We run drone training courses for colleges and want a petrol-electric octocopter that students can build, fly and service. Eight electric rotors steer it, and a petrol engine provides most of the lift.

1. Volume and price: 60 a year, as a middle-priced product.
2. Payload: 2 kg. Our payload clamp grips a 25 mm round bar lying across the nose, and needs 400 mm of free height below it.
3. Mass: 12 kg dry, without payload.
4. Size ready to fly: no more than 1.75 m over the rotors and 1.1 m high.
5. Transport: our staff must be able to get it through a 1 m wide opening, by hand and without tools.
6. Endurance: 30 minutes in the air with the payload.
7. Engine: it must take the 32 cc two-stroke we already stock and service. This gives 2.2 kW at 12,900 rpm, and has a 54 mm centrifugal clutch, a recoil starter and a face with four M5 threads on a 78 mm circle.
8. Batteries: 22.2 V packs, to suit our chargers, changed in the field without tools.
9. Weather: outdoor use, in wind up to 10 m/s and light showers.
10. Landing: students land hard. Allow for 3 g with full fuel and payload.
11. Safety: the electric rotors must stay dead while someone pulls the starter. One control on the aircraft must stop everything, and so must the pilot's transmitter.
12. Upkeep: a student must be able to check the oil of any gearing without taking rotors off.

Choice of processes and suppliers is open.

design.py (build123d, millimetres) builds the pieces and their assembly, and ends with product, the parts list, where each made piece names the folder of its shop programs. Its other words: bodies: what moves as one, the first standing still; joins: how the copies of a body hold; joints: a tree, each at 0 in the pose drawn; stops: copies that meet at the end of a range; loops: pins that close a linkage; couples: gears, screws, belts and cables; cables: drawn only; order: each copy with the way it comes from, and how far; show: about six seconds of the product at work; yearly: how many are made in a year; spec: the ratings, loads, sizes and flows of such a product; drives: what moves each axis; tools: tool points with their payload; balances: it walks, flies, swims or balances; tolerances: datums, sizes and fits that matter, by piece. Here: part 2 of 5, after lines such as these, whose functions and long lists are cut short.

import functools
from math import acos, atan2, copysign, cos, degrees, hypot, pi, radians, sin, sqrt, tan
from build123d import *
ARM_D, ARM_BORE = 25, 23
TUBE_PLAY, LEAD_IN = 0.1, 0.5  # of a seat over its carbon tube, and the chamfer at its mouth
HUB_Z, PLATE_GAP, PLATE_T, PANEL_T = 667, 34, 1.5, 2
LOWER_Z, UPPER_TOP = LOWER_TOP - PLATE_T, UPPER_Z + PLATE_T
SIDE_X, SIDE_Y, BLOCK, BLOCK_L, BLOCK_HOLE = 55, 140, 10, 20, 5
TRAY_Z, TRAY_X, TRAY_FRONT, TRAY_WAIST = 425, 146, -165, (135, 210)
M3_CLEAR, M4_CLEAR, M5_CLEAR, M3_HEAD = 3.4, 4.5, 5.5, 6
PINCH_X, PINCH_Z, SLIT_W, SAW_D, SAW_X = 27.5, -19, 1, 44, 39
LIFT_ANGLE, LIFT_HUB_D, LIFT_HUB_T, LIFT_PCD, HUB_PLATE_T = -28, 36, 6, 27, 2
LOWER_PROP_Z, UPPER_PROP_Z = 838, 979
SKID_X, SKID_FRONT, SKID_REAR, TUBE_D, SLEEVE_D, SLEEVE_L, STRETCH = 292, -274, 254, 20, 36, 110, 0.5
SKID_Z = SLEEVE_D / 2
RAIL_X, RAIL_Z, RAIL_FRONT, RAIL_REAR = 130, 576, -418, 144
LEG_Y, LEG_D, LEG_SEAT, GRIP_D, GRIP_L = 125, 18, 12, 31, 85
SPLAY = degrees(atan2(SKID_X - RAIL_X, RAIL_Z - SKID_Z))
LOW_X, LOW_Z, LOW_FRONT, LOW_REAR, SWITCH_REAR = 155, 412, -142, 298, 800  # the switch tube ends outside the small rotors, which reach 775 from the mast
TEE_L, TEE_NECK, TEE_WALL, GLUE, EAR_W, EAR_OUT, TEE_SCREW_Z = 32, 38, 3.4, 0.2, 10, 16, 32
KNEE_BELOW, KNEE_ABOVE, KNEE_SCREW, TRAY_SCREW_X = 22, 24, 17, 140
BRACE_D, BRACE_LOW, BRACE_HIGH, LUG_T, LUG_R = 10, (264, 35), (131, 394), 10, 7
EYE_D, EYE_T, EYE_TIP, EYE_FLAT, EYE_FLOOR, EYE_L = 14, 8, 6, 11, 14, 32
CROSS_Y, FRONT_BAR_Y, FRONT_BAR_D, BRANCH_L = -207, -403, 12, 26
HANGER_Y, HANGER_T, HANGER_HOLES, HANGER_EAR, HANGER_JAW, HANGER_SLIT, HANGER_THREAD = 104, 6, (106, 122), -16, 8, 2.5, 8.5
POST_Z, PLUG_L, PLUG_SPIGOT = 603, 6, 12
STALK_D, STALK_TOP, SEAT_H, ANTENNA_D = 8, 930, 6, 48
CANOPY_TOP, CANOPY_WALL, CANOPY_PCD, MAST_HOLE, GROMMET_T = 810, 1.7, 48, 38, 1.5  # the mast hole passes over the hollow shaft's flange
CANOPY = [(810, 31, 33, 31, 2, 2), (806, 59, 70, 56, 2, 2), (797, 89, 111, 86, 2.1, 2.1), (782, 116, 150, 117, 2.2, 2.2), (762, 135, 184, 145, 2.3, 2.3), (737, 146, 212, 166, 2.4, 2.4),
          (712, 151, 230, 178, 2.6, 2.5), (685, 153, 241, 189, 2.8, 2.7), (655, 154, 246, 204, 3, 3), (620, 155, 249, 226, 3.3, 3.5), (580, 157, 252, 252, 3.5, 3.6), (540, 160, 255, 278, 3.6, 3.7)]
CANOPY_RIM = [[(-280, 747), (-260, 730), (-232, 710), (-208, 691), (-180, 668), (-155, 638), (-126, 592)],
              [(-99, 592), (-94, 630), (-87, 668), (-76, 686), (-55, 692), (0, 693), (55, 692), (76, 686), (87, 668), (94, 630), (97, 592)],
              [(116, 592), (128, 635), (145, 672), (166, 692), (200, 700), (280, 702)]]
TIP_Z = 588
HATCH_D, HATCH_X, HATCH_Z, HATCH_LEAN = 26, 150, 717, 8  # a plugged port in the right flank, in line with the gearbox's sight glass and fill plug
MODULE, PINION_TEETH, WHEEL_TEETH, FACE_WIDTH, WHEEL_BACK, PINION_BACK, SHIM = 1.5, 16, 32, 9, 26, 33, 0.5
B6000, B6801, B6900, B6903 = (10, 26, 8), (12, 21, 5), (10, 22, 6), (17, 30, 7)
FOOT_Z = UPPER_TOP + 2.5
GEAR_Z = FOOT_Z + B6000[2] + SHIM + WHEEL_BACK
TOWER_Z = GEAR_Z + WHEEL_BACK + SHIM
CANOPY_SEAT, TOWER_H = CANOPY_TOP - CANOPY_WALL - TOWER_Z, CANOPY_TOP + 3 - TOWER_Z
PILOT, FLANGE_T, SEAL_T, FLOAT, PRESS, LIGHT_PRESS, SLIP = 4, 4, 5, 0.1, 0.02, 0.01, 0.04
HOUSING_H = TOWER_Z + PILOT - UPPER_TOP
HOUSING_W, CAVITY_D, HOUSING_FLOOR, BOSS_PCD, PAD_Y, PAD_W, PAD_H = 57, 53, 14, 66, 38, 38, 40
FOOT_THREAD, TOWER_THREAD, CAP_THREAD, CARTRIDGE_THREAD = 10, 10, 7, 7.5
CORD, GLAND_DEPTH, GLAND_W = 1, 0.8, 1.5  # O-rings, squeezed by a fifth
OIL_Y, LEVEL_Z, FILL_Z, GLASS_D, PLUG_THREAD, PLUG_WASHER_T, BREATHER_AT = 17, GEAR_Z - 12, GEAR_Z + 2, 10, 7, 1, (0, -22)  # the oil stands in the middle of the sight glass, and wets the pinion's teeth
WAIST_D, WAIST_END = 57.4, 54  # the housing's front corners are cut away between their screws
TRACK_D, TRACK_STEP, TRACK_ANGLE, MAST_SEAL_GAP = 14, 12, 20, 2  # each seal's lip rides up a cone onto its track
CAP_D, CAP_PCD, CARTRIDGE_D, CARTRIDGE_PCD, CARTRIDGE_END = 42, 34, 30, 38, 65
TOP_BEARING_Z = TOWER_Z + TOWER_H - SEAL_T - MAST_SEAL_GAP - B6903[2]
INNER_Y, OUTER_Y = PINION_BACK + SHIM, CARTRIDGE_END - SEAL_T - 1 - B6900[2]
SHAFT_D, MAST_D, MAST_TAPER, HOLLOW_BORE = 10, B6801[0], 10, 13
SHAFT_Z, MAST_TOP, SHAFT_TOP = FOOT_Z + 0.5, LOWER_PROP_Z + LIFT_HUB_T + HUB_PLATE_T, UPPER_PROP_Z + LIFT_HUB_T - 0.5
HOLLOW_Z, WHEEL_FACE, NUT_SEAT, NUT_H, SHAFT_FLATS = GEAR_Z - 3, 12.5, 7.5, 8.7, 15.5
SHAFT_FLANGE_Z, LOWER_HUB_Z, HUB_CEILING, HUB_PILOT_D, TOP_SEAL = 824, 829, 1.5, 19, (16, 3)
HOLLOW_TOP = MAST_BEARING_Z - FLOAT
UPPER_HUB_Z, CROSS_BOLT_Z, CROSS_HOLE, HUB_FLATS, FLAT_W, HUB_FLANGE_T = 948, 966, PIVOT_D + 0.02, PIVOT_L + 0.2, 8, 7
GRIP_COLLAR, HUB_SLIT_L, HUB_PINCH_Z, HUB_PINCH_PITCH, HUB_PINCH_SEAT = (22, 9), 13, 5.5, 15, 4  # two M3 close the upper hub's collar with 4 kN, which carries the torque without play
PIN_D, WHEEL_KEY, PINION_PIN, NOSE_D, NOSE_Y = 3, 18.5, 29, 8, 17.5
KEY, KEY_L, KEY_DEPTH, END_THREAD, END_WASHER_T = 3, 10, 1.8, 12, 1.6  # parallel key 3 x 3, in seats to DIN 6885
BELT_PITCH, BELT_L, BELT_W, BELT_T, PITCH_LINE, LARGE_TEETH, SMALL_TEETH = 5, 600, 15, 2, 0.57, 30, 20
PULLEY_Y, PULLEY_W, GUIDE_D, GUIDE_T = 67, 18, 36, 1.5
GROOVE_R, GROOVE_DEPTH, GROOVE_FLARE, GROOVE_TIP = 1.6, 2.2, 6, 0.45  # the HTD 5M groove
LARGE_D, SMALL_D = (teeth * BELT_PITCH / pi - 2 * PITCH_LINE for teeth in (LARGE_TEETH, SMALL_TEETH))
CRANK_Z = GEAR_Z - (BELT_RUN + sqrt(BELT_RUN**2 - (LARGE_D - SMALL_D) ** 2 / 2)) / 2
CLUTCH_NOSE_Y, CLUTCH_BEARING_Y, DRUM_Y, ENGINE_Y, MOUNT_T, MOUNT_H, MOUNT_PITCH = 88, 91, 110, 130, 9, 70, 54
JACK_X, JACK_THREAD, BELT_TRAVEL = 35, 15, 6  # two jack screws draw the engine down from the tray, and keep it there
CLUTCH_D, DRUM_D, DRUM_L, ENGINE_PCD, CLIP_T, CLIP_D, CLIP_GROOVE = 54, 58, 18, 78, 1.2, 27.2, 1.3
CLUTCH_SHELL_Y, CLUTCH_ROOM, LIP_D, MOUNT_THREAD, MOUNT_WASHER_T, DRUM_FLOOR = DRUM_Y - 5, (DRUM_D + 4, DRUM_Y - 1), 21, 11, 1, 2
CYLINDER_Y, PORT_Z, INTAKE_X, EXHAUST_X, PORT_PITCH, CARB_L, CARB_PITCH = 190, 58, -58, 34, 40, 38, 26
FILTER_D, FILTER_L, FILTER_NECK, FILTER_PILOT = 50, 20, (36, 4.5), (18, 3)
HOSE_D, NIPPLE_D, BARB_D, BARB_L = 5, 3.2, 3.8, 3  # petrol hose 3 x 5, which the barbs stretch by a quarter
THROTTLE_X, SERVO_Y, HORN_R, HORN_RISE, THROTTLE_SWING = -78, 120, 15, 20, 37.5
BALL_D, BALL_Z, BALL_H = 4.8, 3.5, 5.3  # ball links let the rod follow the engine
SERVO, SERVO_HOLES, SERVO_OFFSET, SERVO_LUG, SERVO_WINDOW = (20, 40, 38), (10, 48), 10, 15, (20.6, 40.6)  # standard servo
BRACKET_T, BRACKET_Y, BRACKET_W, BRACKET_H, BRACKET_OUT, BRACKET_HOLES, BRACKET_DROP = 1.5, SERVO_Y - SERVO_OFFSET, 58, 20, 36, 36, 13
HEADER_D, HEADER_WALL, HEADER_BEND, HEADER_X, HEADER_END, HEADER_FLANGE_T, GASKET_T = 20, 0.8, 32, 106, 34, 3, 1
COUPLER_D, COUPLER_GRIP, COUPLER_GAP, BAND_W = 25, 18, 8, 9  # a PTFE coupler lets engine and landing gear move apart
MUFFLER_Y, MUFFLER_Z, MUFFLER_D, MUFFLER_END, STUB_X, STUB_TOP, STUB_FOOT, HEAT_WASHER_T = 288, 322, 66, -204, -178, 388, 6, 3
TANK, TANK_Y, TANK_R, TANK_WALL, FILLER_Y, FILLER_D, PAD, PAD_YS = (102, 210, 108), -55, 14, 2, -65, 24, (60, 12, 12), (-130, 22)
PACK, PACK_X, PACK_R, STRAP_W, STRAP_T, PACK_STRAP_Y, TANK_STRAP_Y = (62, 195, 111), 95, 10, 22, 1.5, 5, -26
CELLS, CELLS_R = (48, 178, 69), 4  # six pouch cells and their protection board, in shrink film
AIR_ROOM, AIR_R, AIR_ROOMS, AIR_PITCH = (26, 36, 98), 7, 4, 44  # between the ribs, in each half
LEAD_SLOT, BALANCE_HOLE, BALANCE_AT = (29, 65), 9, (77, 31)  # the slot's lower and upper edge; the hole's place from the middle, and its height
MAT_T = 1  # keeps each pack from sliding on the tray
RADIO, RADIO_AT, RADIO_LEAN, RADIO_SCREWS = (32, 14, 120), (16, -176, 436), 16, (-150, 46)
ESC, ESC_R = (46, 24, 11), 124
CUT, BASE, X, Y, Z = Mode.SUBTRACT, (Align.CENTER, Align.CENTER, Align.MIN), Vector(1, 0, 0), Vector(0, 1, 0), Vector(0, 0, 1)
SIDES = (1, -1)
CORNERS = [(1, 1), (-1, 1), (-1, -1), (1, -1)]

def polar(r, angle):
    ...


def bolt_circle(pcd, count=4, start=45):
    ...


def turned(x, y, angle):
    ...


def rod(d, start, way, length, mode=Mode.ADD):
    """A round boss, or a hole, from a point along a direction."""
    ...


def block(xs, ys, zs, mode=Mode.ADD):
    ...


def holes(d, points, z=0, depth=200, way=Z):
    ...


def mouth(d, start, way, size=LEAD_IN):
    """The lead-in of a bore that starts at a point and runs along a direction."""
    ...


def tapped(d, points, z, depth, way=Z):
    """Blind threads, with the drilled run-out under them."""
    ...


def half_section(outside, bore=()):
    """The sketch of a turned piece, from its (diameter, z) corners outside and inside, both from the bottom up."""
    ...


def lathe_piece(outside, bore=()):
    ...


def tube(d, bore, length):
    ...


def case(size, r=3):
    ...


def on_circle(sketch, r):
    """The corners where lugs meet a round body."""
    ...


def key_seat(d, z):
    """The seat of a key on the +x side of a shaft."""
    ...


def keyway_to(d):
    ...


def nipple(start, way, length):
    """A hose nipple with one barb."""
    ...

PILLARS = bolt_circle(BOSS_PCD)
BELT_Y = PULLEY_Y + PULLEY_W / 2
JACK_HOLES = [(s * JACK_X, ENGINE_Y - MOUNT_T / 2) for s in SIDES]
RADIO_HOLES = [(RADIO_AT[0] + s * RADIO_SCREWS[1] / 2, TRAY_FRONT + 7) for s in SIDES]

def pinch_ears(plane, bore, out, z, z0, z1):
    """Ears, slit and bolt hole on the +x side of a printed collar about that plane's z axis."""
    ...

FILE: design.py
# ---------------------------------------------------------------- landing gear and rails


def make_tee(run, branch, run_l, branch_l, wall=TEE_WALL - 0.5):
    """One tube passes along y, the other ends in the branch along z."""
    with BuildPart() as tee:
        Cylinder(run / 2 + TEE_WALL, run_l, rotation=(90, 0, 0))
        chamfer(tee.edges().filter_by(GeomType.CIRCLE), 1)
        rod(branch + 2 * wall, (0, 0, 0), Z, branch_l)
        Cylinder((run + GLUE) / 2, 2 * run_l, rotation=(90, 0, 0), mode=CUT)
        rod(branch + GLUE, (0, 0, run / 2 + 2), Z, branch_l, CUT)
        mouth(branch + GLUE, (0, 0, branch_l), -Z)
        for s in SIDES:
            mouth(run + GLUE, (0, s * run_l / 2, 0), Y * -s)
    return tee.part


def make_leg_tee():
    with BuildPart() as tee:
        add(make_tee(TUBE_D, LEG_D - GLUE / 2, TEE_L, TEE_NECK))
        pinch_ears(Plane.XY, LEG_D, EAR_OUT, TEE_SCREW_Z, TUBE_D - 2, TEE_NECK)
    return tee.part


def make_brace_tee():
    """A leg tee with an inboard lug for the brace."""
    x, z = turned(BRACE_LOW[0] - SKID_X, BRACE_LOW[1] - SKID_Z, -SPLAY)
    with BuildPart() as tee:
        add(make_leg_tee())
        rod(2 * LUG_R, (x, -LUG_T / 2, z), Y, LUG_T)
        block((x, -LEG_D / 2 - 1), (-LUG_T / 2, LUG_T / 2), (z - LUG_R, z + LUG_R))
        rod(M4_CLEAR, (x, -LUG_T, z), Y, 2 * LUG_T, CUT)
    return tee.part


def make_cross_tee():
    return make_tee(TUBE_D, ARM_D, TEE_L + 6, BRANCH_L)


def make_rail_end_tee():
    return make_tee(TUBE_D, FRONT_BAR_D, 28, BRANCH_L + 6)


def make_stalk_foot():
    return make_tee(FRONT_BAR_D, STALK_D, 22, BRANCH_L + 6, wall=4.5)


LEG_WAY = Vector(-sin(radians(SPLAY)), 0, cos(radians(SPLAY)))
KNEE_PLANE = Plane(Vector(SKID_X - LOW_X, 0, SKID_Z - LOW_Z) + LEG_WAY * Vector(LOW_X - SKID_X, 0, LOW_Z - SKID_Z).dot(LEG_WAY), Y.cross(LEG_WAY), LEG_WAY)
INSERT_L = 6


def make_knee():
    """Clamps a leg, and carries the lower tube, a corner of the tray and the top of a brace. About the lower tube."""
    lug, seat = (BRACE_HIGH[0] - LOW_X, BRACE_HIGH[1] - LOW_Z), (TRAY_SCREW_X - LOW_X, 0, TRAY_Z - LOW_Z)
    foot = KNEE_PLANE.origin - LEG_WAY * KNEE_BELOW
    with BuildPart() as knee:
        Cylinder(LEG_D / 2 + TEE_WALL, TEE_L, rotation=(90, 0, 0))
        rod(LEG_D + 2 * TEE_WALL, foot, LEG_WAY, KNEE_BELOW + KNEE_ABOVE)
        block((seat[0] - 6, -2), (-8, 8), (0, seat[2]))
        with BuildSketch(Plane.XZ):
            SlotCenterPoint((lug[0] / 2, lug[1] / 2), lug, 2 * LUG_R)
            Polygon((0, 0), (seat[0] - 6, 0), lug, align=None)
            Polygon((0, 0), (10, -14), (20, 0), (10, 12), align=None)
        extrude(amount=LUG_T / 2, both=True)
        pinch_ears(KNEE_PLANE, LEG_D, EAR_OUT, KNEE_SCREW, -KNEE_BELOW, KNEE_ABOVE)
        rod(LEG_D + GLUE / 2, foot - LEG_WAY, LEG_WAY, 2 * TEE_L, CUT)
        Cylinder((LEG_D + GLUE) / 2, 2 * TEE_L, rotation=(90, 0, 0), mode=CUT)
        mouth(LEG_D + GLUE / 2, foot + LEG_WAY * (KNEE_BELOW + KNEE_ABOVE), -LEG_WAY)
        for s in SIDES:
            mouth(LEG_D + GLUE, (0, s * TEE_L / 2, 0), Y * -s)
        rod(M4_CLEAR, (lug[0], -LUG_T, lug[1]), Y, 2 * LUG_T, CUT)
        rod(5, seat, -Z, INSERT_L + 2.5, CUT)
    return knee.part


EYE = [(EYE_D - 4, -EYE_TIP), (EYE_D, 2 - EYE_TIP), (EYE_D, EYE_L - 0.5), (EYE_D - 1, EYE_L)], [(0, -EYE_TIP), (0, EYE_FLOOR), (BRACE_D + 0.1, EYE_FLOOR), (BRACE_D + 0.1, EYE_L)]


def make_brace_eye():
    with BuildPart() as eye:
        revolve(half_section(*EYE), Axis.Z)
        for s in SIDES:
            block((-EYE_D, EYE_D), (s * EYE_T / 2, s * EYE_D), (-EYE_TIP, EYE_FLAT), CUT)
        rod(M4_CLEAR, (0, -EYE_D, 0), Y, 2 * EYE_D, CUT)
    return eye.part


def make_skid_sleeve():
    return tube(SLEEVE_D, TUBE_D - STRETCH, SLEEVE_L)


def make_leg_sleeve():
    return tube(GRIP_D, LEG_D - STRETCH, GRIP_L)


SKIN_X, GROMMET_HOLE = 153.5, 6
POST_X = SKIN_X - CANOPY_WALL - GROMMET_T
HANGER_THREADS = [((x - RAIL_X, LOWER_Z - RAIL_Z, 0), -Y) for x in HANGER_HOLES] + [((POST_X - RAIL_X, POST_Z - RAIL_Z, 0), -X)]
STUB_AT = STUB_X + LOW_X, STUB_TOP - LOW_Z


def make_rail_hanger():
    """Lies flat about the rail: its x points outboard, its y up. The arm on its side carries a tip of the canopy."""
    top, post, reach = LOWER_Z - RAIL_Z, POST_Z - RAIL_Z, POST_X - RAIL_X
    x0, x1 = HANGER_HOLES[0] - RAIL_X - 5, HANGER_HOLES[1] - RAIL_X + 5
    with BuildPart() as hanger:
        with BuildSketch() as outline:
            Polygon((-HANGER_JAW, HANGER_EAR - 4), (HANGER_JAW, HANGER_EAR - 4), (HANGER_JAW, -11.5), (14, -5.5), (14, 6), (7, 16), (7, post - 5), (reach, post - 5), (reach, post + 5), (4, post + 5), (x1, top - 12), (x1, top),
                    (x0, top), (x0, top - 13), (x0 + 13, top - 22), (-10, post), (-10, 14), (-14, 6), (-14, -5.5), (-HANGER_JAW, -11.5), align=None)
            fillet([v for v in outline.vertices() if v.Y < top and v.X < reach], 3.2)
            Circle((TUBE_D + TUBE_PLAY) / 2, mode=CUT)
            Rectangle(HANGER_SLIT, 30, align=(Align.CENTER, Align.MAX), mode=CUT)
        extrude(amount=HANGER_T / 2, both=True)
        for s in SIDES:
            mouth(TUBE_D + TUBE_PLAY, (0, 0, s * HANGER_T / 2), Z * -s)
        rod(M3_CLEAR, (0, HANGER_EAR, 0), X, HANGER_JAW, CUT)
        rod(3, (0, HANGER_EAR, 0), -X, HANGER_JAW, CUT)
        for start, way in HANGER_THREADS:
            rod(3, start, way, HANGER_THREAD, CUT)
            rod(2.5, start, way, HANGER_THREAD + 1, CUT)
    return hanger.part


def make_muffler_hanger():
    """Lies flat about the lower tube: its foot reaches over the muffler's stub."""
    (x, y), jaw = STUB_AT, HANGER_JAW
    with BuildPart() as hanger:
        with BuildSketch() as outline:
            Polygon((jaw, 4 - HANGER_EAR), (-jaw, 4 - HANGER_EAR), (-jaw, 11), (-13, 5), (-13, y + STUB_FOOT), (x - 8, y + STUB_FOOT), (x - 8, y), (-8, y), (13, -5), (13, 5), (jaw, 11), align=None)
            fillet([v for v in outline.vertices() if v.X > x], 3.2)
            Circle((LEG_D + TUBE_PLAY) / 2, mode=CUT)
            Rectangle(HANGER_SLIT, 30, align=(Align.CENTER, Align.MIN), mode=CUT)
        extrude(amount=BLOCK / 2, both=True)
        for s in SIDES:
            mouth(LEG_D + TUBE_PLAY, (0, 0, s * BLOCK / 2), Z * -s)
        rod(M3_CLEAR, (0, -HANGER_EAR, 0), -X, jaw, CUT)
        rod(3, (0, -HANGER_EAR, 0), X, jaw, CUT)
        rod(M5_CLEAR, (x, y, 0), Y, STUB_FOOT, CUT)
    return hanger.part


ANTENNA_SEAT = [(12, -16), (13, -15.5), (13, -4), (ANTENNA_D - 8, SEAT_H - 2), (ANTENNA_D - 8, SEAT_H)], [(STALK_D + 0.1, -16), (STALK_D + 0.1, 0), (0, 0), (0, SEAT_H)]


def make_antenna_seat():
    return lathe_piece(*ANTENNA_SEAT)


def make_antenna():
    with BuildPart() as disc:
        Cylinder(ANTENNA_D / 2, 12, align=BASE)
        fillet(disc.edges().sort_by(Axis.Z)[-1], 9)
    return disc.part


# ---------------------------------------------------------------- canopy


def canopy_rows(inset):
    """The rows of the surface that lies so far inside the skin."""
    rows = []
    for k, row in enumerate(CANOPY):
        above, below = CANOPY[max(k - 1, 0)], CANOPY[min(k + 1, len(CANOPY) - 1)]
        leans = [atan2(below[i] - above[i], above[0] - below[0]) for i in (1, 2, 3)]
        drop = inset * (sin(leans[0]) if k else 1)
        rows.append((row[0] - drop, *(row[i + 1] - (inset - drop * sin(lean)) / cos(lean) for i, lean in enumerate(leans)), *row[4:]))
    return rows


def canopy_body(inset):
    sections = []
    for z, half, front, rear, n_front, n_rear in canopy_rows(inset):
        points = []
        for k in range(32):
            c, s = polar(1, 360 / 32 * k)
            reach, n = (rear, n_rear) if s > 0 else (front, n_front)
            out = (abs(c) ** n + abs(s) ** n) ** (-1 / n)
            points.append(Vector(half * c * out, reach * s * out, z))
        sections.append(Wire([Edge.make_spline(points, periodic=True, parameters=list(range(33)))]))
    return Solid.make_loft(sections)


def canopy_rim():
    """The rim in side view, as edges in the plane x = 0."""
    edges = []
    for arch, following in zip(CANOPY_RIM, CANOPY_RIM[1:] + [None]):
        edges.append(Edge.make_spline([Vector(0, y, z) for y, z in arch]))
        if following:
            edges.append(Edge.make_three_point_arc((0, *arch[-1]), (0, (arch[-1][0] + following[0][0]) / 2, TIP_Z), (0, *following[0])))
    return edges


@functools.cache
def make_canopy():
    first, last = CANOPY_RIM[0][0], CANOPY_RIM[-1][-1]
    below = Face(Wire([*canopy_rim(), *Wire.make_polygon([(0, *last), (0, last[0], 500), (0, first[0], 500), (0, *first)], close=False).edges()]))
    with BuildPart() as canopy:
        add(canopy_body(0))
        add(canopy_body(CANOPY_WALL), mode=CUT)
        extrude(below, 200, both=True, mode=CUT)
        holes(MAST_HOLE, [(0, 0)], CANOPY_TOP, 5, -Z)
        holes(M3_CLEAR, bolt_circle(CANOPY_PCD, 4, 0), CANOPY_TOP, 5, -Z)
        for s in SIDES:
            rod(GROMMET_HOLE, (-200, s * HANGER_Y, POST_Z), X, 400, CUT)
        rod(HATCH_D, (0, OIL_Y, HATCH_Z), X, 200, CUT)
    return canopy.part


def make_hatch_plug():
    """A blanking grommet, about the canopy's outer skin."""
    flange, inner = HATCH_D + 5, -CANOPY_WALL
    return lathe_piece([(HATCH_D - 1, inner - 2), (HATCH_D + 2.5, inner), (HATCH_D, inner), (HATCH_D, 0), (flange, 0), (flange - 2, GROMMET_T)], [(HATCH_D - 4, inner - 2), (HATCH_D - 4, 0.5), (0, 0.5), (0, GROMMET_T)])


SLEEVE = 4, 3.1, 4  # the tip screw seats on it, and squeezes the grommet by a seventh


def make_grommet():
    inner, outer = GROMMET_T, GROMMET_T + CANOPY_WALL
    return lathe_piece([(10, 0), (10, inner), (GROMMET_HOLE, inner), (GROMMET_HOLE, outer), (10, outer), (9, outer + GROMMET_T)], [(SLEEVE[0], 0), (SLEEVE[0], outer + GROMMET_T)])


# ---------------------------------------------------------------- gearbox

FOOT_CLIP_Z, OIL_WAY = FOOT_Z - UPPER_TOP + B6000[2], 15
PAD_ZS = [GEAR_Z - UPPER_TOP - s * PAD_H / 2 for s in SIDES]
GLASS_HOLE, FILL_HOLE = ((HOUSING_W / 2, OIL_Y, z - UPPER_TOP) for z in (LEVEL_Z, FILL_Z))


def make_gear_housing():
    axis = GEAR_Z - UPPER_TOP
    with BuildPart() as housing:
        with BuildSketch():
            RectangleRounded(HOUSING_W, HOUSING_W, 5)
        extrude(amount=HOUSING_H)
        with BuildSketch(Plane.XY.offset(PAD_ZS[0])) as pad:
            half = HOUSING_W / 2
            Polygon(*[(s * x, y) for s in SIDES for x, y in [(half, 0), (half, half - 1), (PAD_W / 2, PAD_Y)][::s]], align=None)
            fillet(pad.vertices().group_by(Axis.Y)[1], 5)
        extrude(amount=PAD_H)
        revolve(half_section(*[[(d, HOUSING_FLOOR), (d, WAIST_END)] for d in (2 * HOUSING_W, WAIST_D)]), -Axis.Z, 180, mode=CUT)
        holes(CAVITY_D, [(0, 0)], HOUSING_FLOOR)
        holes(B6000[1], [(0, 0)])
        holes(CLIP_D, [(0, 0)], FOOT_CLIP_Z, CLIP_GROOVE)
        rod(CARTRIDGE_D, (0, 0, axis), Y, PAD_Y, CUT)
        mouth(CAVITY_D, (0, 0, HOUSING_H), -Z)
        for d, face, way in ((B6000[1], Vector(0, 0, 0), Z), (CARTRIDGE_D, Vector(0, PAD_Y, axis), -Y)):
            rod(d + 2 * GLAND_W, face, way, GLAND_DEPTH, CUT)
            mouth(d, face + way * GLAND_DEPTH, way, 0.3)
        for start, d, pitch in ((GLASS_HOLE, GLASS_D, 1), (FILL_HOLE, 5, 0.8)):
            rod(d, start, -X, PLUG_THREAD, CUT)
            rod(d - pitch, start, -X, OIL_WAY, CUT)
        tapped(4, PILLARS, 0, FOOT_THREAD)
        tapped(4, PILLARS, HOUSING_H, TOWER_THREAD, -Z)
        tapped(3, bolt_circle(CAP_PCD, 3, 30), 0, CAP_THREAD)
        for x, z in bolt_circle(CARTRIDGE_PCD):
            rod(3, (x, PAD_Y, axis + z), -Y, CARTRIDGE_THREAD, CUT)
            rod(2.5, (x, PAD_Y, axis + z), -Y, CARTRIDGE_THREAD + 1, CUT)
    return housing.part


CAP_T, CAP_RISE, DRAIN_Z = 3, FOOT_Z - UPPER_TOP - FLOAT, -9
FOOT_CAP = ([(10, DRAIN_Z), (11, DRAIN_Z + 0.5), (11, -5.5), (24, -5.5), (24, -CAP_T), (CAP_D - 1, -CAP_T), (CAP_D, 0.5 - CAP_T), (CAP_D, 0), (B6000[1] - SLIP, 0), (B6000[1] - SLIP, CAP_RISE - 0.4), (B6000[1] - SLIP - 0.8, CAP_RISE)],
            [(5, DRAIN_Z), (5, -3.5), (21, -3.5), (21, CAP_RISE)])


def make_foot_cap():
    """The floor of the sump, with the M5 thread of the drain plug."""
    with BuildPart() as cap:
        revolve(half_section(*FOOT_CAP), Axis.Z)
        holes(M3_CLEAR, bolt_circle(CAP_PCD, 3, 30), -CAP_T)
    return cap.part


def two_seats(bearing, lip, start, first, second, end):
    """A bore with a bearing pressed in from each end, against a lip between first and second."""
    seat = bearing[1] - (PRESS if bearing[1] > 24 else LIGHT_PRESS)
    return [(seat + 1, start), (seat, start + 0.5), (seat, first), (lip, first), (lip, second), (seat, second), (seat, end - 0.5), (seat + 1, end)]


TOWER_FLANGE_D, TOWER_D, TOWER_TOP_D, TOWER_TOP_T = 76, 35, 56, 4
TOWER_SEATS = B6903[2], TOP_BEARING_Z - TOWER_Z - FLOAT
TOWER = ([(CAVITY_D - 1, 0), (CAVITY_D - SLIP, 0.5), (CAVITY_D - SLIP, PILOT), (TOWER_FLANGE_D, PILOT), (TOWER_FLANGE_D, PILOT + FLANGE_T - 0.5), (TOWER_FLANGE_D - 1, PILOT + FLANGE_T), (TOWER_TOP_D, PILOT + FLANGE_T),
          (TOWER_TOP_D, CANOPY_SEAT), (MAST_HOLE - 1, CANOPY_SEAT), (MAST_HOLE - 1, TOWER_H - 0.5), (MAST_HOLE - 2, TOWER_H)], two_seats(B6903, 26, 0, *TOWER_SEATS, TOWER_H))
TOWER_WAIST, TOWER_GLAND = (PILOT + FLANGE_T, CANOPY_SEAT - TOWER_TOP_T), (1.3, 1.3 + GLAND_W)


def make_mast_tower():
    """Its flange is cut square, flush with the housing."""
    with BuildPart() as tower:
        revolve(half_section(*TOWER), Axis.Z)
        for d, ends in ((TOWER_D, TOWER_WAIST), (CAVITY_D - 2 * GLAND_DEPTH, TOWER_GLAND)):
            revolve(half_section([(TOWER_FLANGE_D, z) for z in ends], [(d, z) for z in ends]), Axis.Z, mode=CUT)
        Box(HOUSING_W, HOUSING_W, TOWER_H, align=BASE, mode=Mode.INTERSECT)
        holes(M4_CLEAR, PILLARS)
        holes(5, [BREATHER_AT], depth=TOWER_WAIST[0])
        holes(3, bolt_circle(CANOPY_PCD, 4, 0), TOWER_WAIST[1])
    return tower.part


def make_breather():
    with BuildPart() as breather:
        with BuildSketch():
            RegularPolygon(3.5, 6, major_radius=False)
        extrude(amount=3)
        revolve(half_section([(4.2, -5), (5, -4.6), (5, 3), (6.4, 3), (5, 9)]), Axis.Z)
        holes(2.5, [(0, 0)], -5, 12)
    return breather.part


GLASS_THREAD = 6


def make_sight_glass():
    """M10 x 1, with its window sunk in the hexagon."""
    with BuildPart() as glass:
        with BuildSketch():
            RegularPolygon(7, 6, major_radius=False)
        extrude(amount=4)
        revolve(half_section([(GLASS_D - 1, -GLASS_THREAD), (GLASS_D, 0.5 - GLASS_THREAD), (GLASS_D, 0)]), Axis.Z)
        holes(7, [(0, 0)], 1, GLASS_THREAD + 1, -Z)
        holes(8, [(0, 0)], 3)
    return glass.part


CARTRIDGE_SEATS = INNER_Y + B6900[2] + FLOAT, OUTER_Y
CARTRIDGE = ([(CARTRIDGE_D - 1, INNER_Y), (CARTRIDGE_D - SLIP, INNER_Y + 0.5), (CARTRIDGE_D - SLIP, PAD_Y), (45, PAD_Y), (45, PAD_Y + FLANGE_T - 0.5), (44, PAD_Y + FLANGE_T), (28, PAD_Y + FLANGE_T), (28, CARTRIDGE_END - 0.5), (27, CARTRIDGE_END)],
             two_seats(B6900, 19, INNER_Y, *CARTRIDGE_SEATS, CARTRIDGE_END))


def make_input_cartridge():
    with BuildPart() as cartridge:
        revolve(half_section(*CARTRIDGE), Axis.Z)
        holes(M3_CLEAR, bolt_circle(CARTRIDGE_PCD))
    return cartridge.part


def bevel_gear(teeth, mate, blank):
    """A straight bevel gear with its apex at the origin and a gap toward +x; blank: its (diameter, z) corners behind the teeth, from the heel round to the toe."""
    cone, pitch_r = atan2(teeth, mate), MODULE * teeth / 2
    spur_r, toe = pitch_r / cos(cone), 1 - FACE_WIDTH * sin(cone) / pitch_r
    back = lambda up, scale: ((pitch_r + up * cos(cone)) * scale, (pitch_r / tan(cone) - up * sin(cone)) * scale)
    involute = lambda r: tan(a := acos(min(spur_r * cos(radians(20)) / r, 1))) - a
    flank = []
    for up in (-1.25, -0.5, 0, 0.6, 1.3):
        r = spur_r + up * MODULE
        angle = (pi * MODULE / 4 + 0.05) / spur_r + involute(r) - involute(spur_r)
        flank.append((r * cos(angle) - spur_r, r * sin(angle)))
    gap = [Wire.make_polygon([(back(up, scale)[0], s * half * scale, back(up, scale)[1]) for s in SIDES for up, half in flank[::s]]) for scale in (toe - 0.05, 1.05)]
    corners = [back(-1.6 * MODULE, toe), back(MODULE, toe), back(MODULE, 1), back(-1.6 * MODULE, 1), *[(d / 2, z) for d, z in blank]]
    near, far = (wire.order_edges() for wire in gap)
    cutter = Solid(Shell([*map(Face, gap), *[Face(Wire.make_polygon([a @ 0, a @ 1, b @ 1, b @ 0])) for a, b in zip(near, far)]]))
    with BuildPart() as gear:
        revolve(Face(Wire.make_polygon([(r, 0, z) for r, z in corners])), Axis.Z)
        with PolarLocations(0, teeth):
            add(cutter, mode=CUT)
    return gear.part


def bevel_wheel(hub, *front):
    return bevel_gear(WHEEL_TEETH, PINION_TEETH, [(43, 16), (hub, 16), (hub, WHEEL_BACK), (front[0][0], WHEEL_BACK), *front, (29.4, WHEEL_FACE)])


def make_lower_bevel_wheel():
    """Its hub clears the lugs of the circlip."""
    with BuildPart() as wheel:
        add(bevel_wheel(17, (SHAFT_D + 0.02, WHEEL_FACE)))
        block((0, keyway_to(SHAFT_D)), (-KEY / 2, KEY / 2), (0, WHEEL_BACK), CUT)
    return wheel.part


def make_upper_bevel_wheel():
    """Two flats drive the hollow shaft. Its boss sets the nut out beyond the teeth, where a hook spanner takes it."""
    with BuildPart() as wheel:
        add(bevel_wheel(27, (HOLLOW_BORE, NUT_SEAT), (23, NUT_SEAT), (23, WHEEL_FACE)))
        with BuildSketch():
            Circle((B6903[0] + 0.02) / 2)
            Rectangle(SHAFT_FLATS + 0.1, 2 * B6903[0], mode=Mode.INTERSECT)
        extrude(amount=WHEEL_BACK, mode=CUT)
    return wheel.part


def make_bevel_pinion():
    with BuildPart() as pinion:
        add(bevel_gear(PINION_TEETH, WHEEL_TEETH, [(19, 25.5), (19, PINION_BACK), (NOSE_D + 0.02, PINION_BACK), (NOSE_D + 0.02, 16.7)]))
        rod(PIN_D, (-15, 0, PINION_PIN), X, 30, CUT)
    return pinion.part


def end_thread(z, way):
    tapped(4, [(0, 0)], z, END_THREAD, way)

INNER_SHAFT = [(SHAFT_D - 1, SHAFT_Z), (SHAFT_D, SHAFT_Z + 0.5), (SHAFT_D, GEAR_Z - WHEEL_FACE), (MAST_D, GEAR_Z - WHEEL_FACE), (MAST_D, MAST_TOP), (SHAFT_D, MAST_TOP + MAST_TAPER), (SHAFT_D, SHAFT_TOP - 0.5), (SHAFT_D - 1, SHAFT_TOP)]


def make_inner_shaft():
    """The end screw draws bearing, shim and wheel against its shoulder. The cross hole lies across the blades, where their flapping does not stress it."""
    with BuildPart() as shaft:
        revolve(half_section(INNER_SHAFT), Axis.Z)
        end_thread(SHAFT_Z, Z)
        add(key_seat(SHAFT_D, GEAR_Z - WHEEL_KEY), mode=CUT)
        rod(CROSS_HOLE, (0, -SHAFT_D, CROSS_BOLT_Z), Y, 2 * SHAFT_D, CUT)
    return shaft.part


def cone_length(small, large):
    return (large - small) / 2 / tan(radians(TRACK_ANGLE))


COLLAR_D, COLLAR_STEP, COLLAR_Z, THREAD_END, FLATS_END = 20, 18.6, TOP_BEARING_Z + B6903[2], GEAR_Z + NUT_SEAT + 1.5, TOWER_Z - 0.2
COLLAR_TRACK = COLLAR_Z + cone_length(COLLAR_STEP, COLLAR_D), SHAFT_FLANGE_Z - 3
HOLLOW_SHAFT = ([(15.6, HOLLOW_Z), (17, HOLLOW_Z + 0.7), (17, COLLAR_Z), (COLLAR_STEP, COLLAR_Z), *[(COLLAR_D, z) for z in COLLAR_TRACK], (COLLAR_D + 3, SHAFT_FLANGE_Z), (LIFT_HUB_D - 1, SHAFT_FLANGE_Z), (LIFT_HUB_D, SHAFT_FLANGE_Z + 0.5),
                 (LIFT_HUB_D, LOWER_HUB_Z), (B6801[1] - SLIP, LOWER_HUB_Z), (B6801[1] - SLIP, HOLLOW_TOP - 0.4), (B6801[1] - SLIP - 0.8, HOLLOW_TOP)],
                [(HOLLOW_BORE, HOLLOW_Z), (HOLLOW_BORE, HOLLOW_TOP - 1), (18, HOLLOW_TOP - 1), (18, HOLLOW_TOP)])


def make_hollow_shaft():
    """M17 x 1 and two flats at its foot; the lower hub and its propeller are bolted to its flange."""
    with BuildPart() as shaft:
        revolve(half_section(*HOLLOW_SHAFT), Axis.Z)
        for s in SIDES:
            block((s * SHAFT_FLATS / 2, s * COLLAR_D), (-COLLAR_D, COLLAR_D), (HOLLOW_Z, FLATS_END), CUT)
        holes(4, bolt_circle(LIFT_PCD), SHAFT_FLANGE_Z)
    return shaft.part


SPACER_L = TOP_BEARING_Z - TOWER_Z - B6903[2]
BEARING_SPACER = [(20.4, 0), (21, 0.3), (21, SPACER_L - 0.3), (20.4, SPACER_L)], [(17.5, 0), (17.5, SPACER_L)]


def make_bearing_spacer():
    return lathe_piece(*BEARING_SPACER)


PULLEY_END, INPUT_SHOULDER = PULLEY_Y + PULLEY_W, OUTER_Y + B6900[2]
INPUT_TRACK = INPUT_SHOULDER + 0.7, PULLEY_Y - cone_length(TRACK_STEP, TRACK_D)
INPUT_SHAFT = [(NOSE_D - 1, NOSE_Y), (NOSE_D, NOSE_Y + 0.5), (NOSE_D, INNER_Y), (SHAFT_D - 0.6, INNER_Y), (SHAFT_D, INNER_Y + 0.3), (SHAFT_D, INPUT_SHOULDER), (TRACK_D - 1.4, INPUT_SHOULDER),
               *[(TRACK_D, y) for y in INPUT_TRACK], (TRACK_STEP, PULLEY_Y), (SHAFT_D, PULLEY_Y), (SHAFT_D, PULLEY_END - 1), (SHAFT_D - 1, PULLEY_END - 0.5)]


def make_input_shaft():
    with BuildPart() as shaft:
        revolve(half_section(INPUT_SHAFT), Axis.Z)
        end_thread(PULLEY_END - 0.5, -Z)
        add(key_seat(SHAFT_D, BELT_Y), mode=CUT)
        rod(PIN_D, (-NOSE_D, 0, PINION_PIN), X, 2 * NOSE_D, CUT)
    return shaft.part


SHAFT_BORE = SHAFT_D + 0.02


def toothed_rim(d, teeth):
    root, flare = (-GROOVE_R * sin(radians(GROOVE_FLARE)), GROOVE_R * cos(radians(GROOVE_FLARE))), polar(GROOVE_DEPTH, GROOVE_FLARE)
    with BuildSketch() as rim:
        Circle(d / 2)
        with PolarLocations(d / 2 - GROOVE_DEPTH + GROOVE_R, teeth):
            Circle(GROOVE_R, mode=CUT)
            Polygon(*[(x, s * y) for s in SIDES for x, y in [(root[0] + flare[0], root[1] + flare[1]), root][::s]], align=None, mode=CUT)
        fillet(on_circle(rim, d / 2), GROOVE_TIP)
    return rim.sketch


def keyed_bore():
    holes(SHAFT_BORE, [(0, 0)], -PULLEY_W)
    block((0, keyway_to(SHAFT_D)), (-KEY / 2, KEY / 2), (-PULLEY_W, 2 * PULLEY_W), CUT)


def make_large_pulley():
    with BuildPart() as pulley:
        extrude(toothed_rim(LARGE_D, LARGE_TEETH), PULLEY_W)
        keyed_bore()
        holes(8, bolt_circle(28, 6, 30))
    return pulley.part


def make_small_pulley():
    with BuildPart() as pulley:
        extrude(toothed_rim(SMALL_D, SMALL_TEETH), PULLEY_W)
        for z in (-GUIDE_T, PULLEY_W):
            rod(GUIDE_D, (0, 0, z), Z, GUIDE_T)
        rod(15, (0, 0, 0), Z, CLUTCH_BEARING_Y - PULLEY_Y)
        keyed_bore()
    return pulley.part


def make_belt():
    span = GEAR_Z - CRANK_Z
    lean = (LARGE_D - SMALL_D) / 2 / span
    with BuildPart() as belt:
        with BuildSketch():
            for grow, mode in ((BELT_T, Mode.ADD), (0, CUT)):
                large, small = LARGE_D / 2 + grow, SMALL_D / 2 + grow
                with BuildLine():
                    top = ThreePointArc(*[(s * large * sqrt(1 - lean**2), -large * lean) if s else (0, large) for s in (1, 0, -1)])
                    low = ThreePointArc(*[(s * small * sqrt(1 - lean**2), -span - small * (lean if s else 1)) for s in (1, 0, -1)])
                    Line(top @ 0, low @ 0)
                    Line(top @ 1, low @ 1)
                make_face(mode=mode)
        extrude(amount=BELT_W / 2, both=True)
    return belt.part


LOWER_HUB_L, HUB_SEAT = LOWER_PROP_Z - LOWER_HUB_Z, B6801[1] - LIGHT_PRESS
HUB_TOP = LOWER_HUB_L + LIFT_HUB_T
LOWER_HUB = ([(LIFT_HUB_D, 0), (LIFT_HUB_D, LOWER_HUB_L - 0.5), (LIFT_HUB_D - 1, LOWER_HUB_L), (HUB_PILOT_D, LOWER_HUB_L), (HUB_PILOT_D, HUB_TOP - 0.5), (HUB_PILOT_D - 0.6, HUB_TOP - 0.2)],
             [(HUB_SEAT + 0.6, 0), (HUB_SEAT, 0.3), (HUB_SEAT, LOWER_HUB_L - HUB_CEILING), (TOP_SEAL[0] - PRESS, LOWER_HUB_L - HUB_CEILING), (TOP_SEAL[0] - PRESS, HUB_TOP - 0.5), (TOP_SEAL[0] + 0.6, HUB_TOP - 0.2)])


def make_lower_hub():
    """Holds the bearing between the two shafts, and over it the seal that keeps the rain out."""
    with BuildPart() as hub:
        revolve(half_section(*LOWER_HUB), Axis.Z)
        holes(4.2, bolt_circle(LIFT_PCD))
    return hub.part


UPPER_HUB_L = UPPER_PROP_Z - UPPER_HUB_Z
NECK_D, NECK_L = 18, UPPER_HUB_L - HUB_FLANGE_T
UPPER_HUB = ([(NECK_D, 0), (GRIP_COLLAR[0], 2), GRIP_COLLAR, (NECK_D, GRIP_COLLAR[1] + 2), (NECK_D, NECK_L - 2), (GRIP_COLLAR[0], NECK_L), (LIFT_HUB_D - 1, NECK_L), (LIFT_HUB_D, NECK_L + 0.5),
              (LIFT_HUB_D, UPPER_HUB_L - 0.5), (LIFT_HUB_D - 1, UPPER_HUB_L)], [(SHAFT_BORE + 0.6, 0), (SHAFT_BORE, 0.3), (SHAFT_BORE, UPPER_HUB_L)])
HUB_PINCHES = [(HUB_PINCH_SEAT, s * HUB_PINCH_PITCH / 2, HUB_PINCH_Z) for s in SIDES]


def make_upper_hub():
    """Its slit collar clamps the shaft. The cross bolt's ground shank, in a hole that is reamed through both, holds it if the clamp should slacken."""
    z = CROSS_BOLT_Z - UPPER_HUB_Z
    with BuildPart() as hub:
        revolve(half_section(*UPPER_HUB), Axis.Z)
        holes(4, bolt_circle(LIFT_PCD), NECK_L)
        for s in SIDES:
            block((-NECK_D, NECK_D), (s * HUB_FLATS / 2, s * NECK_D), (z - FLAT_W / 2, z + FLAT_W / 2), CUT)
        rod(CROSS_HOLE, (0, -NECK_D, z), Y, 2 * NECK_D, CUT)
        block((-SLIT_W / 2, SLIT_W / 2), (-NECK_D, NECK_D), (0, HUB_SLIT_L), CUT)
        for seat in HUB_PINCHES:
            rod(M3_HEAD, seat, X, NECK_D, CUT)
            rod(M3_CLEAR, seat, -X, HUB_PINCH_SEAT, CUT)
            rod(3, seat, -X, NECK_D, CUT)
    return hub.part


def make_hub_plate():
    with BuildPart() as plate:
        Cylinder(LIFT_HUB_D / 2, HUB_PLATE_T, align=BASE)
        holes(MAST_D + 1, [(0, 0)])
        holes(M4_CLEAR, bolt_circle(LIFT_PCD))
    return plate.part


# ---------------------------------------------------------------- engine, clutch, exhaust

CLUTCH_LIP = CLUTCH_BEARING_Y + 2 * B6000[2]
MOUNT_THREADS = [(5, (sx * SIDE_X, sy * MOUNT_PITCH / 2, ENGINE_Y - MOUNT_T / 2), X * -sx, MOUNT_THREAD) for sx, sy in CORNERS] + [(4, (x, MOUNT_H / 2, y), -Y, JACK_THREAD) for x, y in JACK_HOLES]


def make_clutch_housing():
    """Carries the engine between the side plates. Its z is the aircraft's y."""
    with BuildPart() as housing:
        with BuildSketch(Plane.XY.offset(ENGINE_Y - MOUNT_T)):
            RectangleRounded(2 * SIDE_X, MOUNT_H, 3)
            with Locations(*[(s * (SIDE_X + 4), 0) for s in SIDES]):
                RectangleRounded(42, 34, 8, mode=CUT)
        extrude(amount=MOUNT_T)
        rod(DRUM_D + 9, (0, 0, CLUTCH_SHELL_Y), Z, ENGINE_Y - CLUTCH_SHELL_Y)
        rod(34, (0, 0, CLUTCH_NOSE_Y), Z, DRUM_Y - CLUTCH_NOSE_Y)
        holes(CLUTCH_ROOM[0], [(0, 0)], CLUTCH_ROOM[1])
        holes(LIP_D, [(0, 0)])
        holes(B6000[1], [(0, 0)], depth=CLUTCH_LIP)
        holes(CLIP_D, [(0, 0)], CLUTCH_BEARING_Y - CLIP_GROOVE, CLIP_GROOVE)
        holes(M5_CLEAR, bolt_circle(ENGINE_PCD))
        mouth(B6000[1], (0, 0, CLUTCH_NOSE_Y), Z)
        for d, (x, y, z), way, depth in MOUNT_THREADS:
            tapped(d, [(x, y)], z, depth, way)
    return housing.part


DRUM_VENT_D, DRUM_VENTS = 12, bolt_circle(35, 6, 0)
DRUM_START, DRUM_END = PULLEY_Y - GUIDE_T + 0.5, DRUM_Y + DRUM_L
CLUTCH_DRUM = ([(SHAFT_D - 1, DRUM_START), (SHAFT_D, DRUM_START + 0.5), (SHAFT_D, CLUTCH_LIP), (15, CLUTCH_LIP), (15, DRUM_Y), (DRUM_D - 2, DRUM_Y), (DRUM_D, DRUM_Y + 1), (DRUM_D, DRUM_END)],
               [(0, DRUM_START), (0, DRUM_Y + DRUM_FLOOR), (CLUTCH_D, DRUM_Y + DRUM_FLOOR), (CLUTCH_D, DRUM_END - 0.5), (CLUTCH_D + 1, DRUM_END)])


def make_clutch_drum():
    with BuildPart() as drum:
        revolve(half_section(*CLUTCH_DRUM), Axis.Z)
        end_thread(DRUM_START, Z)
        holes(DRUM_VENT_D, DRUM_VENTS, DRUM_Y, DRUM_FLOOR)
        add(key_seat(SHAFT_D, BELT_Y), mode=CUT)
    return drum.part


ENGINE_HOLES = [(x, ENGINE_Y, z) for x, z in bolt_circle(ENGINE_PCD)]
EXHAUST_HOLES = [(EXHAUST_X, CYLINDER_Y + s * PORT_PITCH / 2, PORT_Z) for s in SIDES]
CARB_HOLES = [(INTAKE_X, CYLINDER_Y + s * CARB_PITCH / 2, PORT_Z) for s in SIDES]


def make_engine():
    """A 32 cc two-stroke, about its crank axis: fan housing, crankcase, finned cylinder, plug, and a recoil starter that is pulled out sideways, below all propellers."""
    with BuildPart() as engine:
        rod(104, (0, ENGINE_Y, 0), Y, 34)
        fillet(engine.edges().filter_by(GeomType.CIRCLE), 5)
        rod(CLUTCH_ROOM[0] - 0.06, (0, ENGINE_Y, 0), -Y, 1.5)  # the pilot that centres the drum on the clutch
        rod(DRUM_D + 1, (0, ENGINE_Y, 0), -Y, 1.5, CUT)
        rod(68, (0, ENGINE_Y + 34, 0), Y, 54)
        rod(88, (0, ENGINE_Y + 88, 0), Y, 28)
        fillet(engine.edges().sort_by(Axis.Y)[-1], 10)
        rod(48, (0, CYLINDER_Y, 0), Z, 106)
        for z in range(46, 111, 8):
            with BuildSketch(Plane.XY.offset(z)):
                with Locations((0, CYLINDER_Y)):
                    RectangleRounded(64, 62, 10)
            extrude(amount=2)
        rod(14, (0, CYLINDER_Y, 106), Z, 22)
        rod(17, (0, CYLINDER_Y + 10, 130), -Y, 34)
        block((-34, 34), (ENGINE_Y + 10, ENGINE_Y + 27), (30, 108))
        block((0, EXHAUST_X), (CYLINDER_Y - 27, CYLINDER_Y + 27), (PORT_Z - 14, PORT_Z + 14))
        block((INTAKE_X, 0), (CYLINDER_Y - 19, CYLINDER_Y + 19), (PORT_Z - 15, PORT_Z + 15))
        rod(9, (0, ENGINE_Y + 104, 0), X, 62)
        rod(13, (64, ENGINE_Y + 104, -24), Z, 48)
        with Locations(Plane((0, ENGINE_Y + 116, 0), z_dir=Y)), PolarLocations(23, 10):
            Box(16, 4, 8, mode=CUT)
        rod(12.06, (0, ENGINE_Y, 0), Y, 90, CUT)
        rod(HEADER_D - 2, (EXHAUST_X, CYLINDER_Y, PORT_Z), -X, 14, CUT)
        rod(13, (INTAKE_X, CYLINDER_Y, PORT_Z), X, 30, CUT)
        for points, d, way in ((ENGINE_HOLES, 5, Y), (EXHAUST_HOLES, 5, -X), (CARB_HOLES, 4, X)):
            for point in points:
                rod(d, point, way, 12, CUT)
    return engine.part


def make_crankshaft():
    """The crank's end with its two clutch shoes, drawn engaged: at rest, springs hold them clear of the drum"""
    with BuildPart() as crank:
        rod(CLUTCH_D, (0, 0, DRUM_Y + 4.5), Z, 12)
        for s in SIDES:
            block((s * 10, s * CLUTCH_D), (-2, 2), (DRUM_Y, ENGINE_Y), CUT)
        rod(20, (0, 0, DRUM_Y + 16.5), Z, ENGINE_Y - DRUM_Y - 16.5)
        rod(12, (0, 0, ENGINE_Y), Z, 89)
    return crank.part


def make_carburettor():
    """About its throttle spindle."""
    x0, x1 = INTAKE_X - THROTTLE_X - CARB_L, INTAKE_X - THROTTLE_X
    with BuildPart() as carburettor:
        block((x0, x1), (-18, 18), (-18, HORN_RISE - 3))
        fillet(carburettor.edges().filter_by(Axis.X), 4)
        rod(FILTER_PILOT[0], (x0, 0, 0), -X, FILTER_PILOT[1])
        nipple((0, -18, -11), -Y, 8)
        rod(2, (0, 0, -11), -Y, 26, CUT)
        rod(1, (0, -1, -11), Z, 11, CUT)
        rod(13, (x1, 0, 0), -X, CARB_L + FILTER_PILOT[1], CUT)
        rod(5.06, (0, 0, 0), Z, HORN_RISE, CUT)
        for s in SIDES:
            rod(4.2, (x1, s * CARB_PITCH / 2, 0), -X, CARB_L + 6, CUT)
    return carburettor.part


def make_air_filter():
    """A foam ring between two aluminium plates; the carburettor's screws pass through the pillars that space them."""
    (neck, start), plate, end, room = FILTER_NECK, 1.5, FILTER_L, FILTER_PILOT[0] + 0.2
    with BuildPart() as air_filter:
        revolve(half_section([(neck, 0), (neck, start), (FILTER_D, start), (FILTER_D, start + plate), (FILTER_D - 2, start + plate), (FILTER_D - 2, end - plate), (FILTER_D, end - plate), (FILTER_D - 1, end)],
                             [(room, 0), (room, end - plate), (0, end - plate), (0, end)]), Axis.Z)
        holes(4.2, bolt_circle(CARB_PITCH, 2, 0))
    return air_filter.part


def make_lever(spindle):
    """A servo horn or throttle lever on its spindle; it points to -x."""
    with BuildPart() as lever:
        with BuildSketch():
            SlotCenterPoint((-HORN_R / 2, 0), (0, 0), 7)
            Circle(5)
        extrude(amount=3)
        rod(7, (0, 0, -3), Z, 3)
        rod(5, (0, 0, -spindle), Z, spindle)
        holes(2, [(-HORN_R, 0)])
    return lever.part


def make_throttle_link():
    span = CYLINDER_Y - SERVO_Y
    with BuildPart() as link:
        rod(2, (0, 0, 0), Y, span)
        for y, way in ((0, Y), (span, -Y)):
            rod(2.6, (0, y, 0), way, 14)
        with Locations((0, 0, 0), (0, span, 0)):
            Cylinder(BALL_D / 2 + 1.4, 2.8)
            Sphere(BALL_D / 2 + 0.03, mode=CUT)
    return link.part


def make_link_ball():
    """Stands on its collar."""
    with BuildPart() as ball:
        with Locations((0, 0, BALL_Z)):
            Sphere(BALL_D / 2)
        rod(3.8, (0, 0, 0), Z, 1.7)
        holes(BALL_D, [(0, 0)], BALL_H)
        holes(2.1, [(0, 0)])
    return ball.part


SERVO_SCREWS = [(sx * SERVO_HOLES[0] / 2, sy * SERVO_HOLES[1] / 2) for sx, sy in CORNERS]


def make_servo():
    """Stands on the underside of its lugs."""
    top = SERVO_LUG - 3
    with BuildPart() as servo:
        block((-SERVO[0] / 2, SERVO[0] / 2), (-SERVO[1] / 2, SERVO[1] / 2), (top - SERVO[2], top))
        fillet(servo.edges().filter_by(Axis.Z), 1.5)
        block((-9, 9), (-27.5, 27.5), (0, 2.5))
        holes(4, SERVO_SCREWS)
        rod(5.06, (0, SERVO_OFFSET, top), -Z, 9, CUT)
    return servo.part


BRACKET_R, SERVO_OUT = BRACKET_T, -THROTTLE_X - SIDE_X - PANEL_T


def make_servo_bracket():
    """Its origin is where the side plate's face meets the servo's seat."""
    with BuildPart() as bracket:
        with BuildSketch(Plane.XZ) as section:
            Polygon((0, 0), (-BRACKET_OUT, 0), (-BRACKET_OUT, -BRACKET_T), (-BRACKET_T, -BRACKET_T), (-BRACKET_T, -BRACKET_H), (0, -BRACKET_H), align=None)
            fillet(section.vertices().sort_by_distance((-BRACKET_T, -BRACKET_T, 0))[0], BRACKET_R)
            fillet(section.vertices().sort_by_distance((0, 0, 0))[0], BRACKET_R + BRACKET_T)
        extrude(amount=BRACKET_W / 2, both=True)
        with Locations((-SERVO_OUT, 0, 0)):
            Box(*SERVO_WINDOW, 2 * BRACKET_T, mode=CUT)
        holes(M3_CLEAR, [(x - SERVO_OUT, y) for x, y in SERVO_SCREWS], 0, BRACKET_T, -Z)
        for s in SIDES:
            rod(M3_CLEAR, (0, s * BRACKET_HOLES / 2, -BRACKET_DROP), -X, BRACKET_T, CUT)
    return bracket.part


FLANGE_X = EXHAUST_X + GASKET_T  # the gasket is 1.2 thick, and drawn as the screws squeeze it
HEADER_PATH = [(FLANGE_X + 1, CYLINDER_Y, CRANK_Z + PORT_Z), (HEADER_X, CYLINDER_Y, CRANK_Z + PORT_Z), (HEADER_X, CYLINDER_Y, MUFFLER_Z), (HEADER_X, MUFFLER_Y, MUFFLER_Z), (HEADER_END, MUFFLER_Y, MUFFLER_Z)]


def make_exhaust_header():
    corners = [Vector(p) for p in HEADER_PATH]
    with BuildPart() as header:
        with BuildLine():
            end = corners[0]
            for before, corner, after in zip(corners, corners[1:], corners[2:]):
                way_in, way_out = (corner - before).normalized(), (after - corner).normalized()
                Line(end, corner - way_in * HEADER_BEND)
                end = corner + way_out * HEADER_BEND
                TangentArc(corner - way_in * HEADER_BEND, end, tangent=way_in)
            Line(end, corners[-1])
        with BuildSketch(Plane(corners[0], z_dir=X)):
            Circle(HEADER_D / 2)
            Circle(HEADER_D / 2 - HEADER_WALL, mode=CUT)
        sweep()
    return header.part


PORT_LAND, PORT_EAR = 4, 14


def port_plate(bore, thickness):
    """The oval of the exhaust port: a ring, and an ear for each screw."""
    with BuildPart() as plate:
        with BuildSketch():
            ring, ear = HEADER_D / 2 + PORT_LAND, PORT_EAR / 2
            slant = degrees(acos((ring - ear) / (PORT_PITCH / 2)))
            Circle(ring)
            with GridLocations(PORT_PITCH, 1, 2, 1):
                Circle(ear)
            (x0, y0), (x1, y1) = polar(ring, slant), polar(ear, slant)
            Polygon(*[(sx * x, sy * y) for sx, sy in ((1, 1), (-1, 1), (-1, -1), (1, -1)) for x, y in [(PORT_PITCH / 2 + x1, y1), (x0, y0)][::sx * sy]], align=None)
            Circle(bore / 2, mode=CUT)
        extrude(amount=thickness)
        holes(M5_CLEAR, [(s * PORT_PITCH / 2, 0) for s in SIDES])
    return plate.part


def make_header_flange():
    return port_plate(HEADER_D + 0.2, HEADER_FLANGE_T)


def make_exhaust_clamp():
    """It draws the coupler onto the header, or onto the muffler's inlet."""
    with BuildPart() as clamp:
        Cylinder(COUPLER_D / 2 + 0.7, BAND_W, align=BASE)
        block((COUPLER_D / 2 - 1, COUPLER_D / 2 + 7), (-8, 8), (0, BAND_W))
        holes(COUPLER_D, [(0, 0)])
    return clamp.part


STUB_H, SENSOR_X, OUTLET_X = STUB_TOP - HEAT_WASHER_T - MUFFLER_Z, -152, -159


def make_muffler():
    """A tuned pipe along z, from its domed end to the inlet; its x points up."""
    inlet, stub = HEADER_END - COUPLER_GAP - MUFFLER_END, STUB_X - MUFFLER_END
    skin = [(24, 0), (46, 4), (60, 11), (MUFFLER_D, 20), (MUFFLER_D + 1.6, 21), (MUFFLER_D, 22), (MUFFLER_D, 62), (HEADER_D, inlet - 25), (HEADER_D, inlet)]
    room = [(0, 0), (0, 1), (24, 1), (45, 5), (58.5, 11.7), (MUFFLER_D - 1.6, 22), (MUFFLER_D - 1.6, 62), (HEADER_D - 1.6, inlet - 25), (HEADER_D - 1.6, inlet)]
    with BuildPart() as muffler:
        revolve(half_section(skin, room), Axis.Z)
        rod(16, (MUFFLER_D / 2 - 2, 0, stub), X, STUB_H - MUFFLER_D / 2 + 2)
        rod(5, (STUB_H, 0, stub), -X, 12, CUT)
        rod(8, (MUFFLER_D / 2 - 1, 0, SENSOR_X - MUFFLER_END), X, 9)
        rod(14, (0, 2 - MUFFLER_D / 2, OUTLET_X - MUFFLER_END), -Y, 22)
        rod(12, (0, 0, OUTLET_X - MUFFLER_END), -Y, MUFFLER_D, CUT)
    return muffler.part


# ---------------------------------------------------------------- tank, packs, electronics


def rounded_box(size, r, z=0):
    with BuildPart() as box:
        with Locations((0, 0, z)):
            Box(*size, align=BASE)
        fillet(box.edges(), r)
    return box.part


def make_fuel_tank():
    with BuildPart() as tank:
        add(rounded_box(TANK, TANK_R))
        add(rounded_box([v - 2 * TANK_WALL for v in TANK], TANK_R - TANK_WALL, TANK_WALL), mode=CUT)
        holes(FILLER_D, [(0, FILLER_Y)], TANK[2] / 2)
    return tank.part


NIPPLES = bolt_circle(12, 3, 90)


def make_tank_stopper():
    """Feed, fill and vent pass through it; its bead locks under the tank's wall."""
    with BuildPart() as stopper:
        revolve(half_section([(FILLER_D - 2, -7), (FILLER_D + 2.5, -1 - TANK_WALL), (FILLER_D + 1, -TANK_WALL), (FILLER_D + 1, 0), (30, 0), (30, 3)]), Axis.Z)
        for x, y in NIPPLES:
            nipple((x, y, 3), Z, 10)
        nipple((*NIPPLES[0], -7), -Z, 7)
        holes(2, NIPPLES, -14)
    return stopper.part


def make_fuel_pickup():
    with BuildPart() as pickup:
        revolve(half_section([(10, 0), (13, 2), (13, 18), (HOSE_D, 20)]), Axis.Z)
        nipple((0, 0, 20), Z, 8)
        holes(2, [(0, 0)])
    return pickup.part


def make_fill_plug():
    with BuildPart() as plug:
        Cylinder(4, 5, align=BASE)
        nipple((0, 0, 5), Z, 9)
    return plug.part


def make_tank_pad():
    """A strip of NBR, which bears petrol"""
    with BuildPart() as pad:
        with BuildSketch():
            RectangleRounded(*PAD[:2], 4)
        extrude(amount=PAD[2])
    return pad.part


def make_mat(pack):
    with BuildPart() as mat:
        with BuildSketch():
            RectangleRounded(*pack[:2], 3)
        extrude(amount=MAT_T)
    return mat.part


def make_battery():
    """About the foot of its sleeve."""
    return rounded_box(CELLS, CELLS_R, (PACK[2] - CELLS[2]) / 2)


PACK_POCKET, POCKET_R = (CELLS[1] - STRETCH, CELLS[2] - STRETCH), CELLS_R + 0.2
AIR_YS = [(k - (AIR_ROOMS - 1) / 2) * AIR_PITCH for k in range(AIR_ROOMS)]


def half_sleeve():
    """The +x half of a pack's sleeve, which is parted under the long strap. Its ribs grip the pack."""
    with BuildPart() as half:
        Box(PACK[0] / 2, PACK[1], PACK[2], align=(Align.MIN, Align.CENTER, Align.MIN))
        fillet([e for e in half.edges() if e.center().X > 0 and e.center().Z > 0], PACK_R)
        with BuildSketch(Plane.YZ):
            with Locations((0, PACK[2] / 2)):
                RectangleRounded(*PACK_POCKET, POCKET_R)
        extrude(amount=CELLS[0] / 2, mode=CUT)
        with BuildSketch(Plane.YZ):
            with Locations(*[(y, PACK[2] / 2) for y in AIR_YS]):
                RectangleRounded(*AIR_ROOM[1:], AIR_R)
        extrude(amount=AIR_ROOM[0], mode=CUT)
    return half.part


def make_inner_pack_sleeve():
    """Serves both sides: the main leads leave by the front slot, and the rear one airs the pack."""
    with BuildPart() as half:
        add(half_sleeve())
        block((0, CELLS[0] / 2), (-PACK[1], PACK[1]), LEAD_SLOT, CUT)
    return half.part


def make_outer_pack_sleeve():
    """Serves both sides: the balance leads leave by the front hole, and the cross strap covers the rear one."""
    with BuildPart() as half:
        add(half_sleeve())
        for s in SIDES:
            rod(BALANCE_HOLE, (0, s * BALANCE_AT[0], BALANCE_AT[1]), X, PACK[0], CUT)
    return half.part


def make_radio_holder():
    """Hangs under the tray's nose, and grips the radio just below its middle. About the radio's middle."""
    top = TRAY_Z - RADIO_AT[2]
    with BuildPart() as holder:
        with Locations(Rot(0, RADIO_LEAN, 0) * Pos(0, 0, -18)):
            Box(RADIO[0] + 5, RADIO[1] + 5, 26)
        block((-RADIO_SCREWS[1] / 2 - 5, RADIO_SCREWS[1] / 2 + 5), (RADIO[1] / 2 + 1, TRAY_FRONT + 13 - RADIO_AT[1]), (top - 4, top))
        with Locations(Rot(0, RADIO_LEAN, 0)):
            Box(RADIO[0] + GLUE, RADIO[1] + GLUE, RADIO[2], mode=CUT)
        holes(M3_CLEAR, [(x - RADIO_AT[0], y - RADIO_AT[1]) for x, y in RADIO_HOLES], top - 4)
    return holder.part


def make_radio():
    with BuildPart() as radio:
        Box(*RADIO)
        chamfer(radio.edges(), 1)
    return radio.part


def make_speed_controller():
    with BuildPart() as controller:
        add(case(ESC))
        with Locations((0, 0, ESC[2])), GridLocations(1, 4, 1, 5):
            Box(ESC[0] - 12, 2, 4, mode=CUT)
    return controller.part
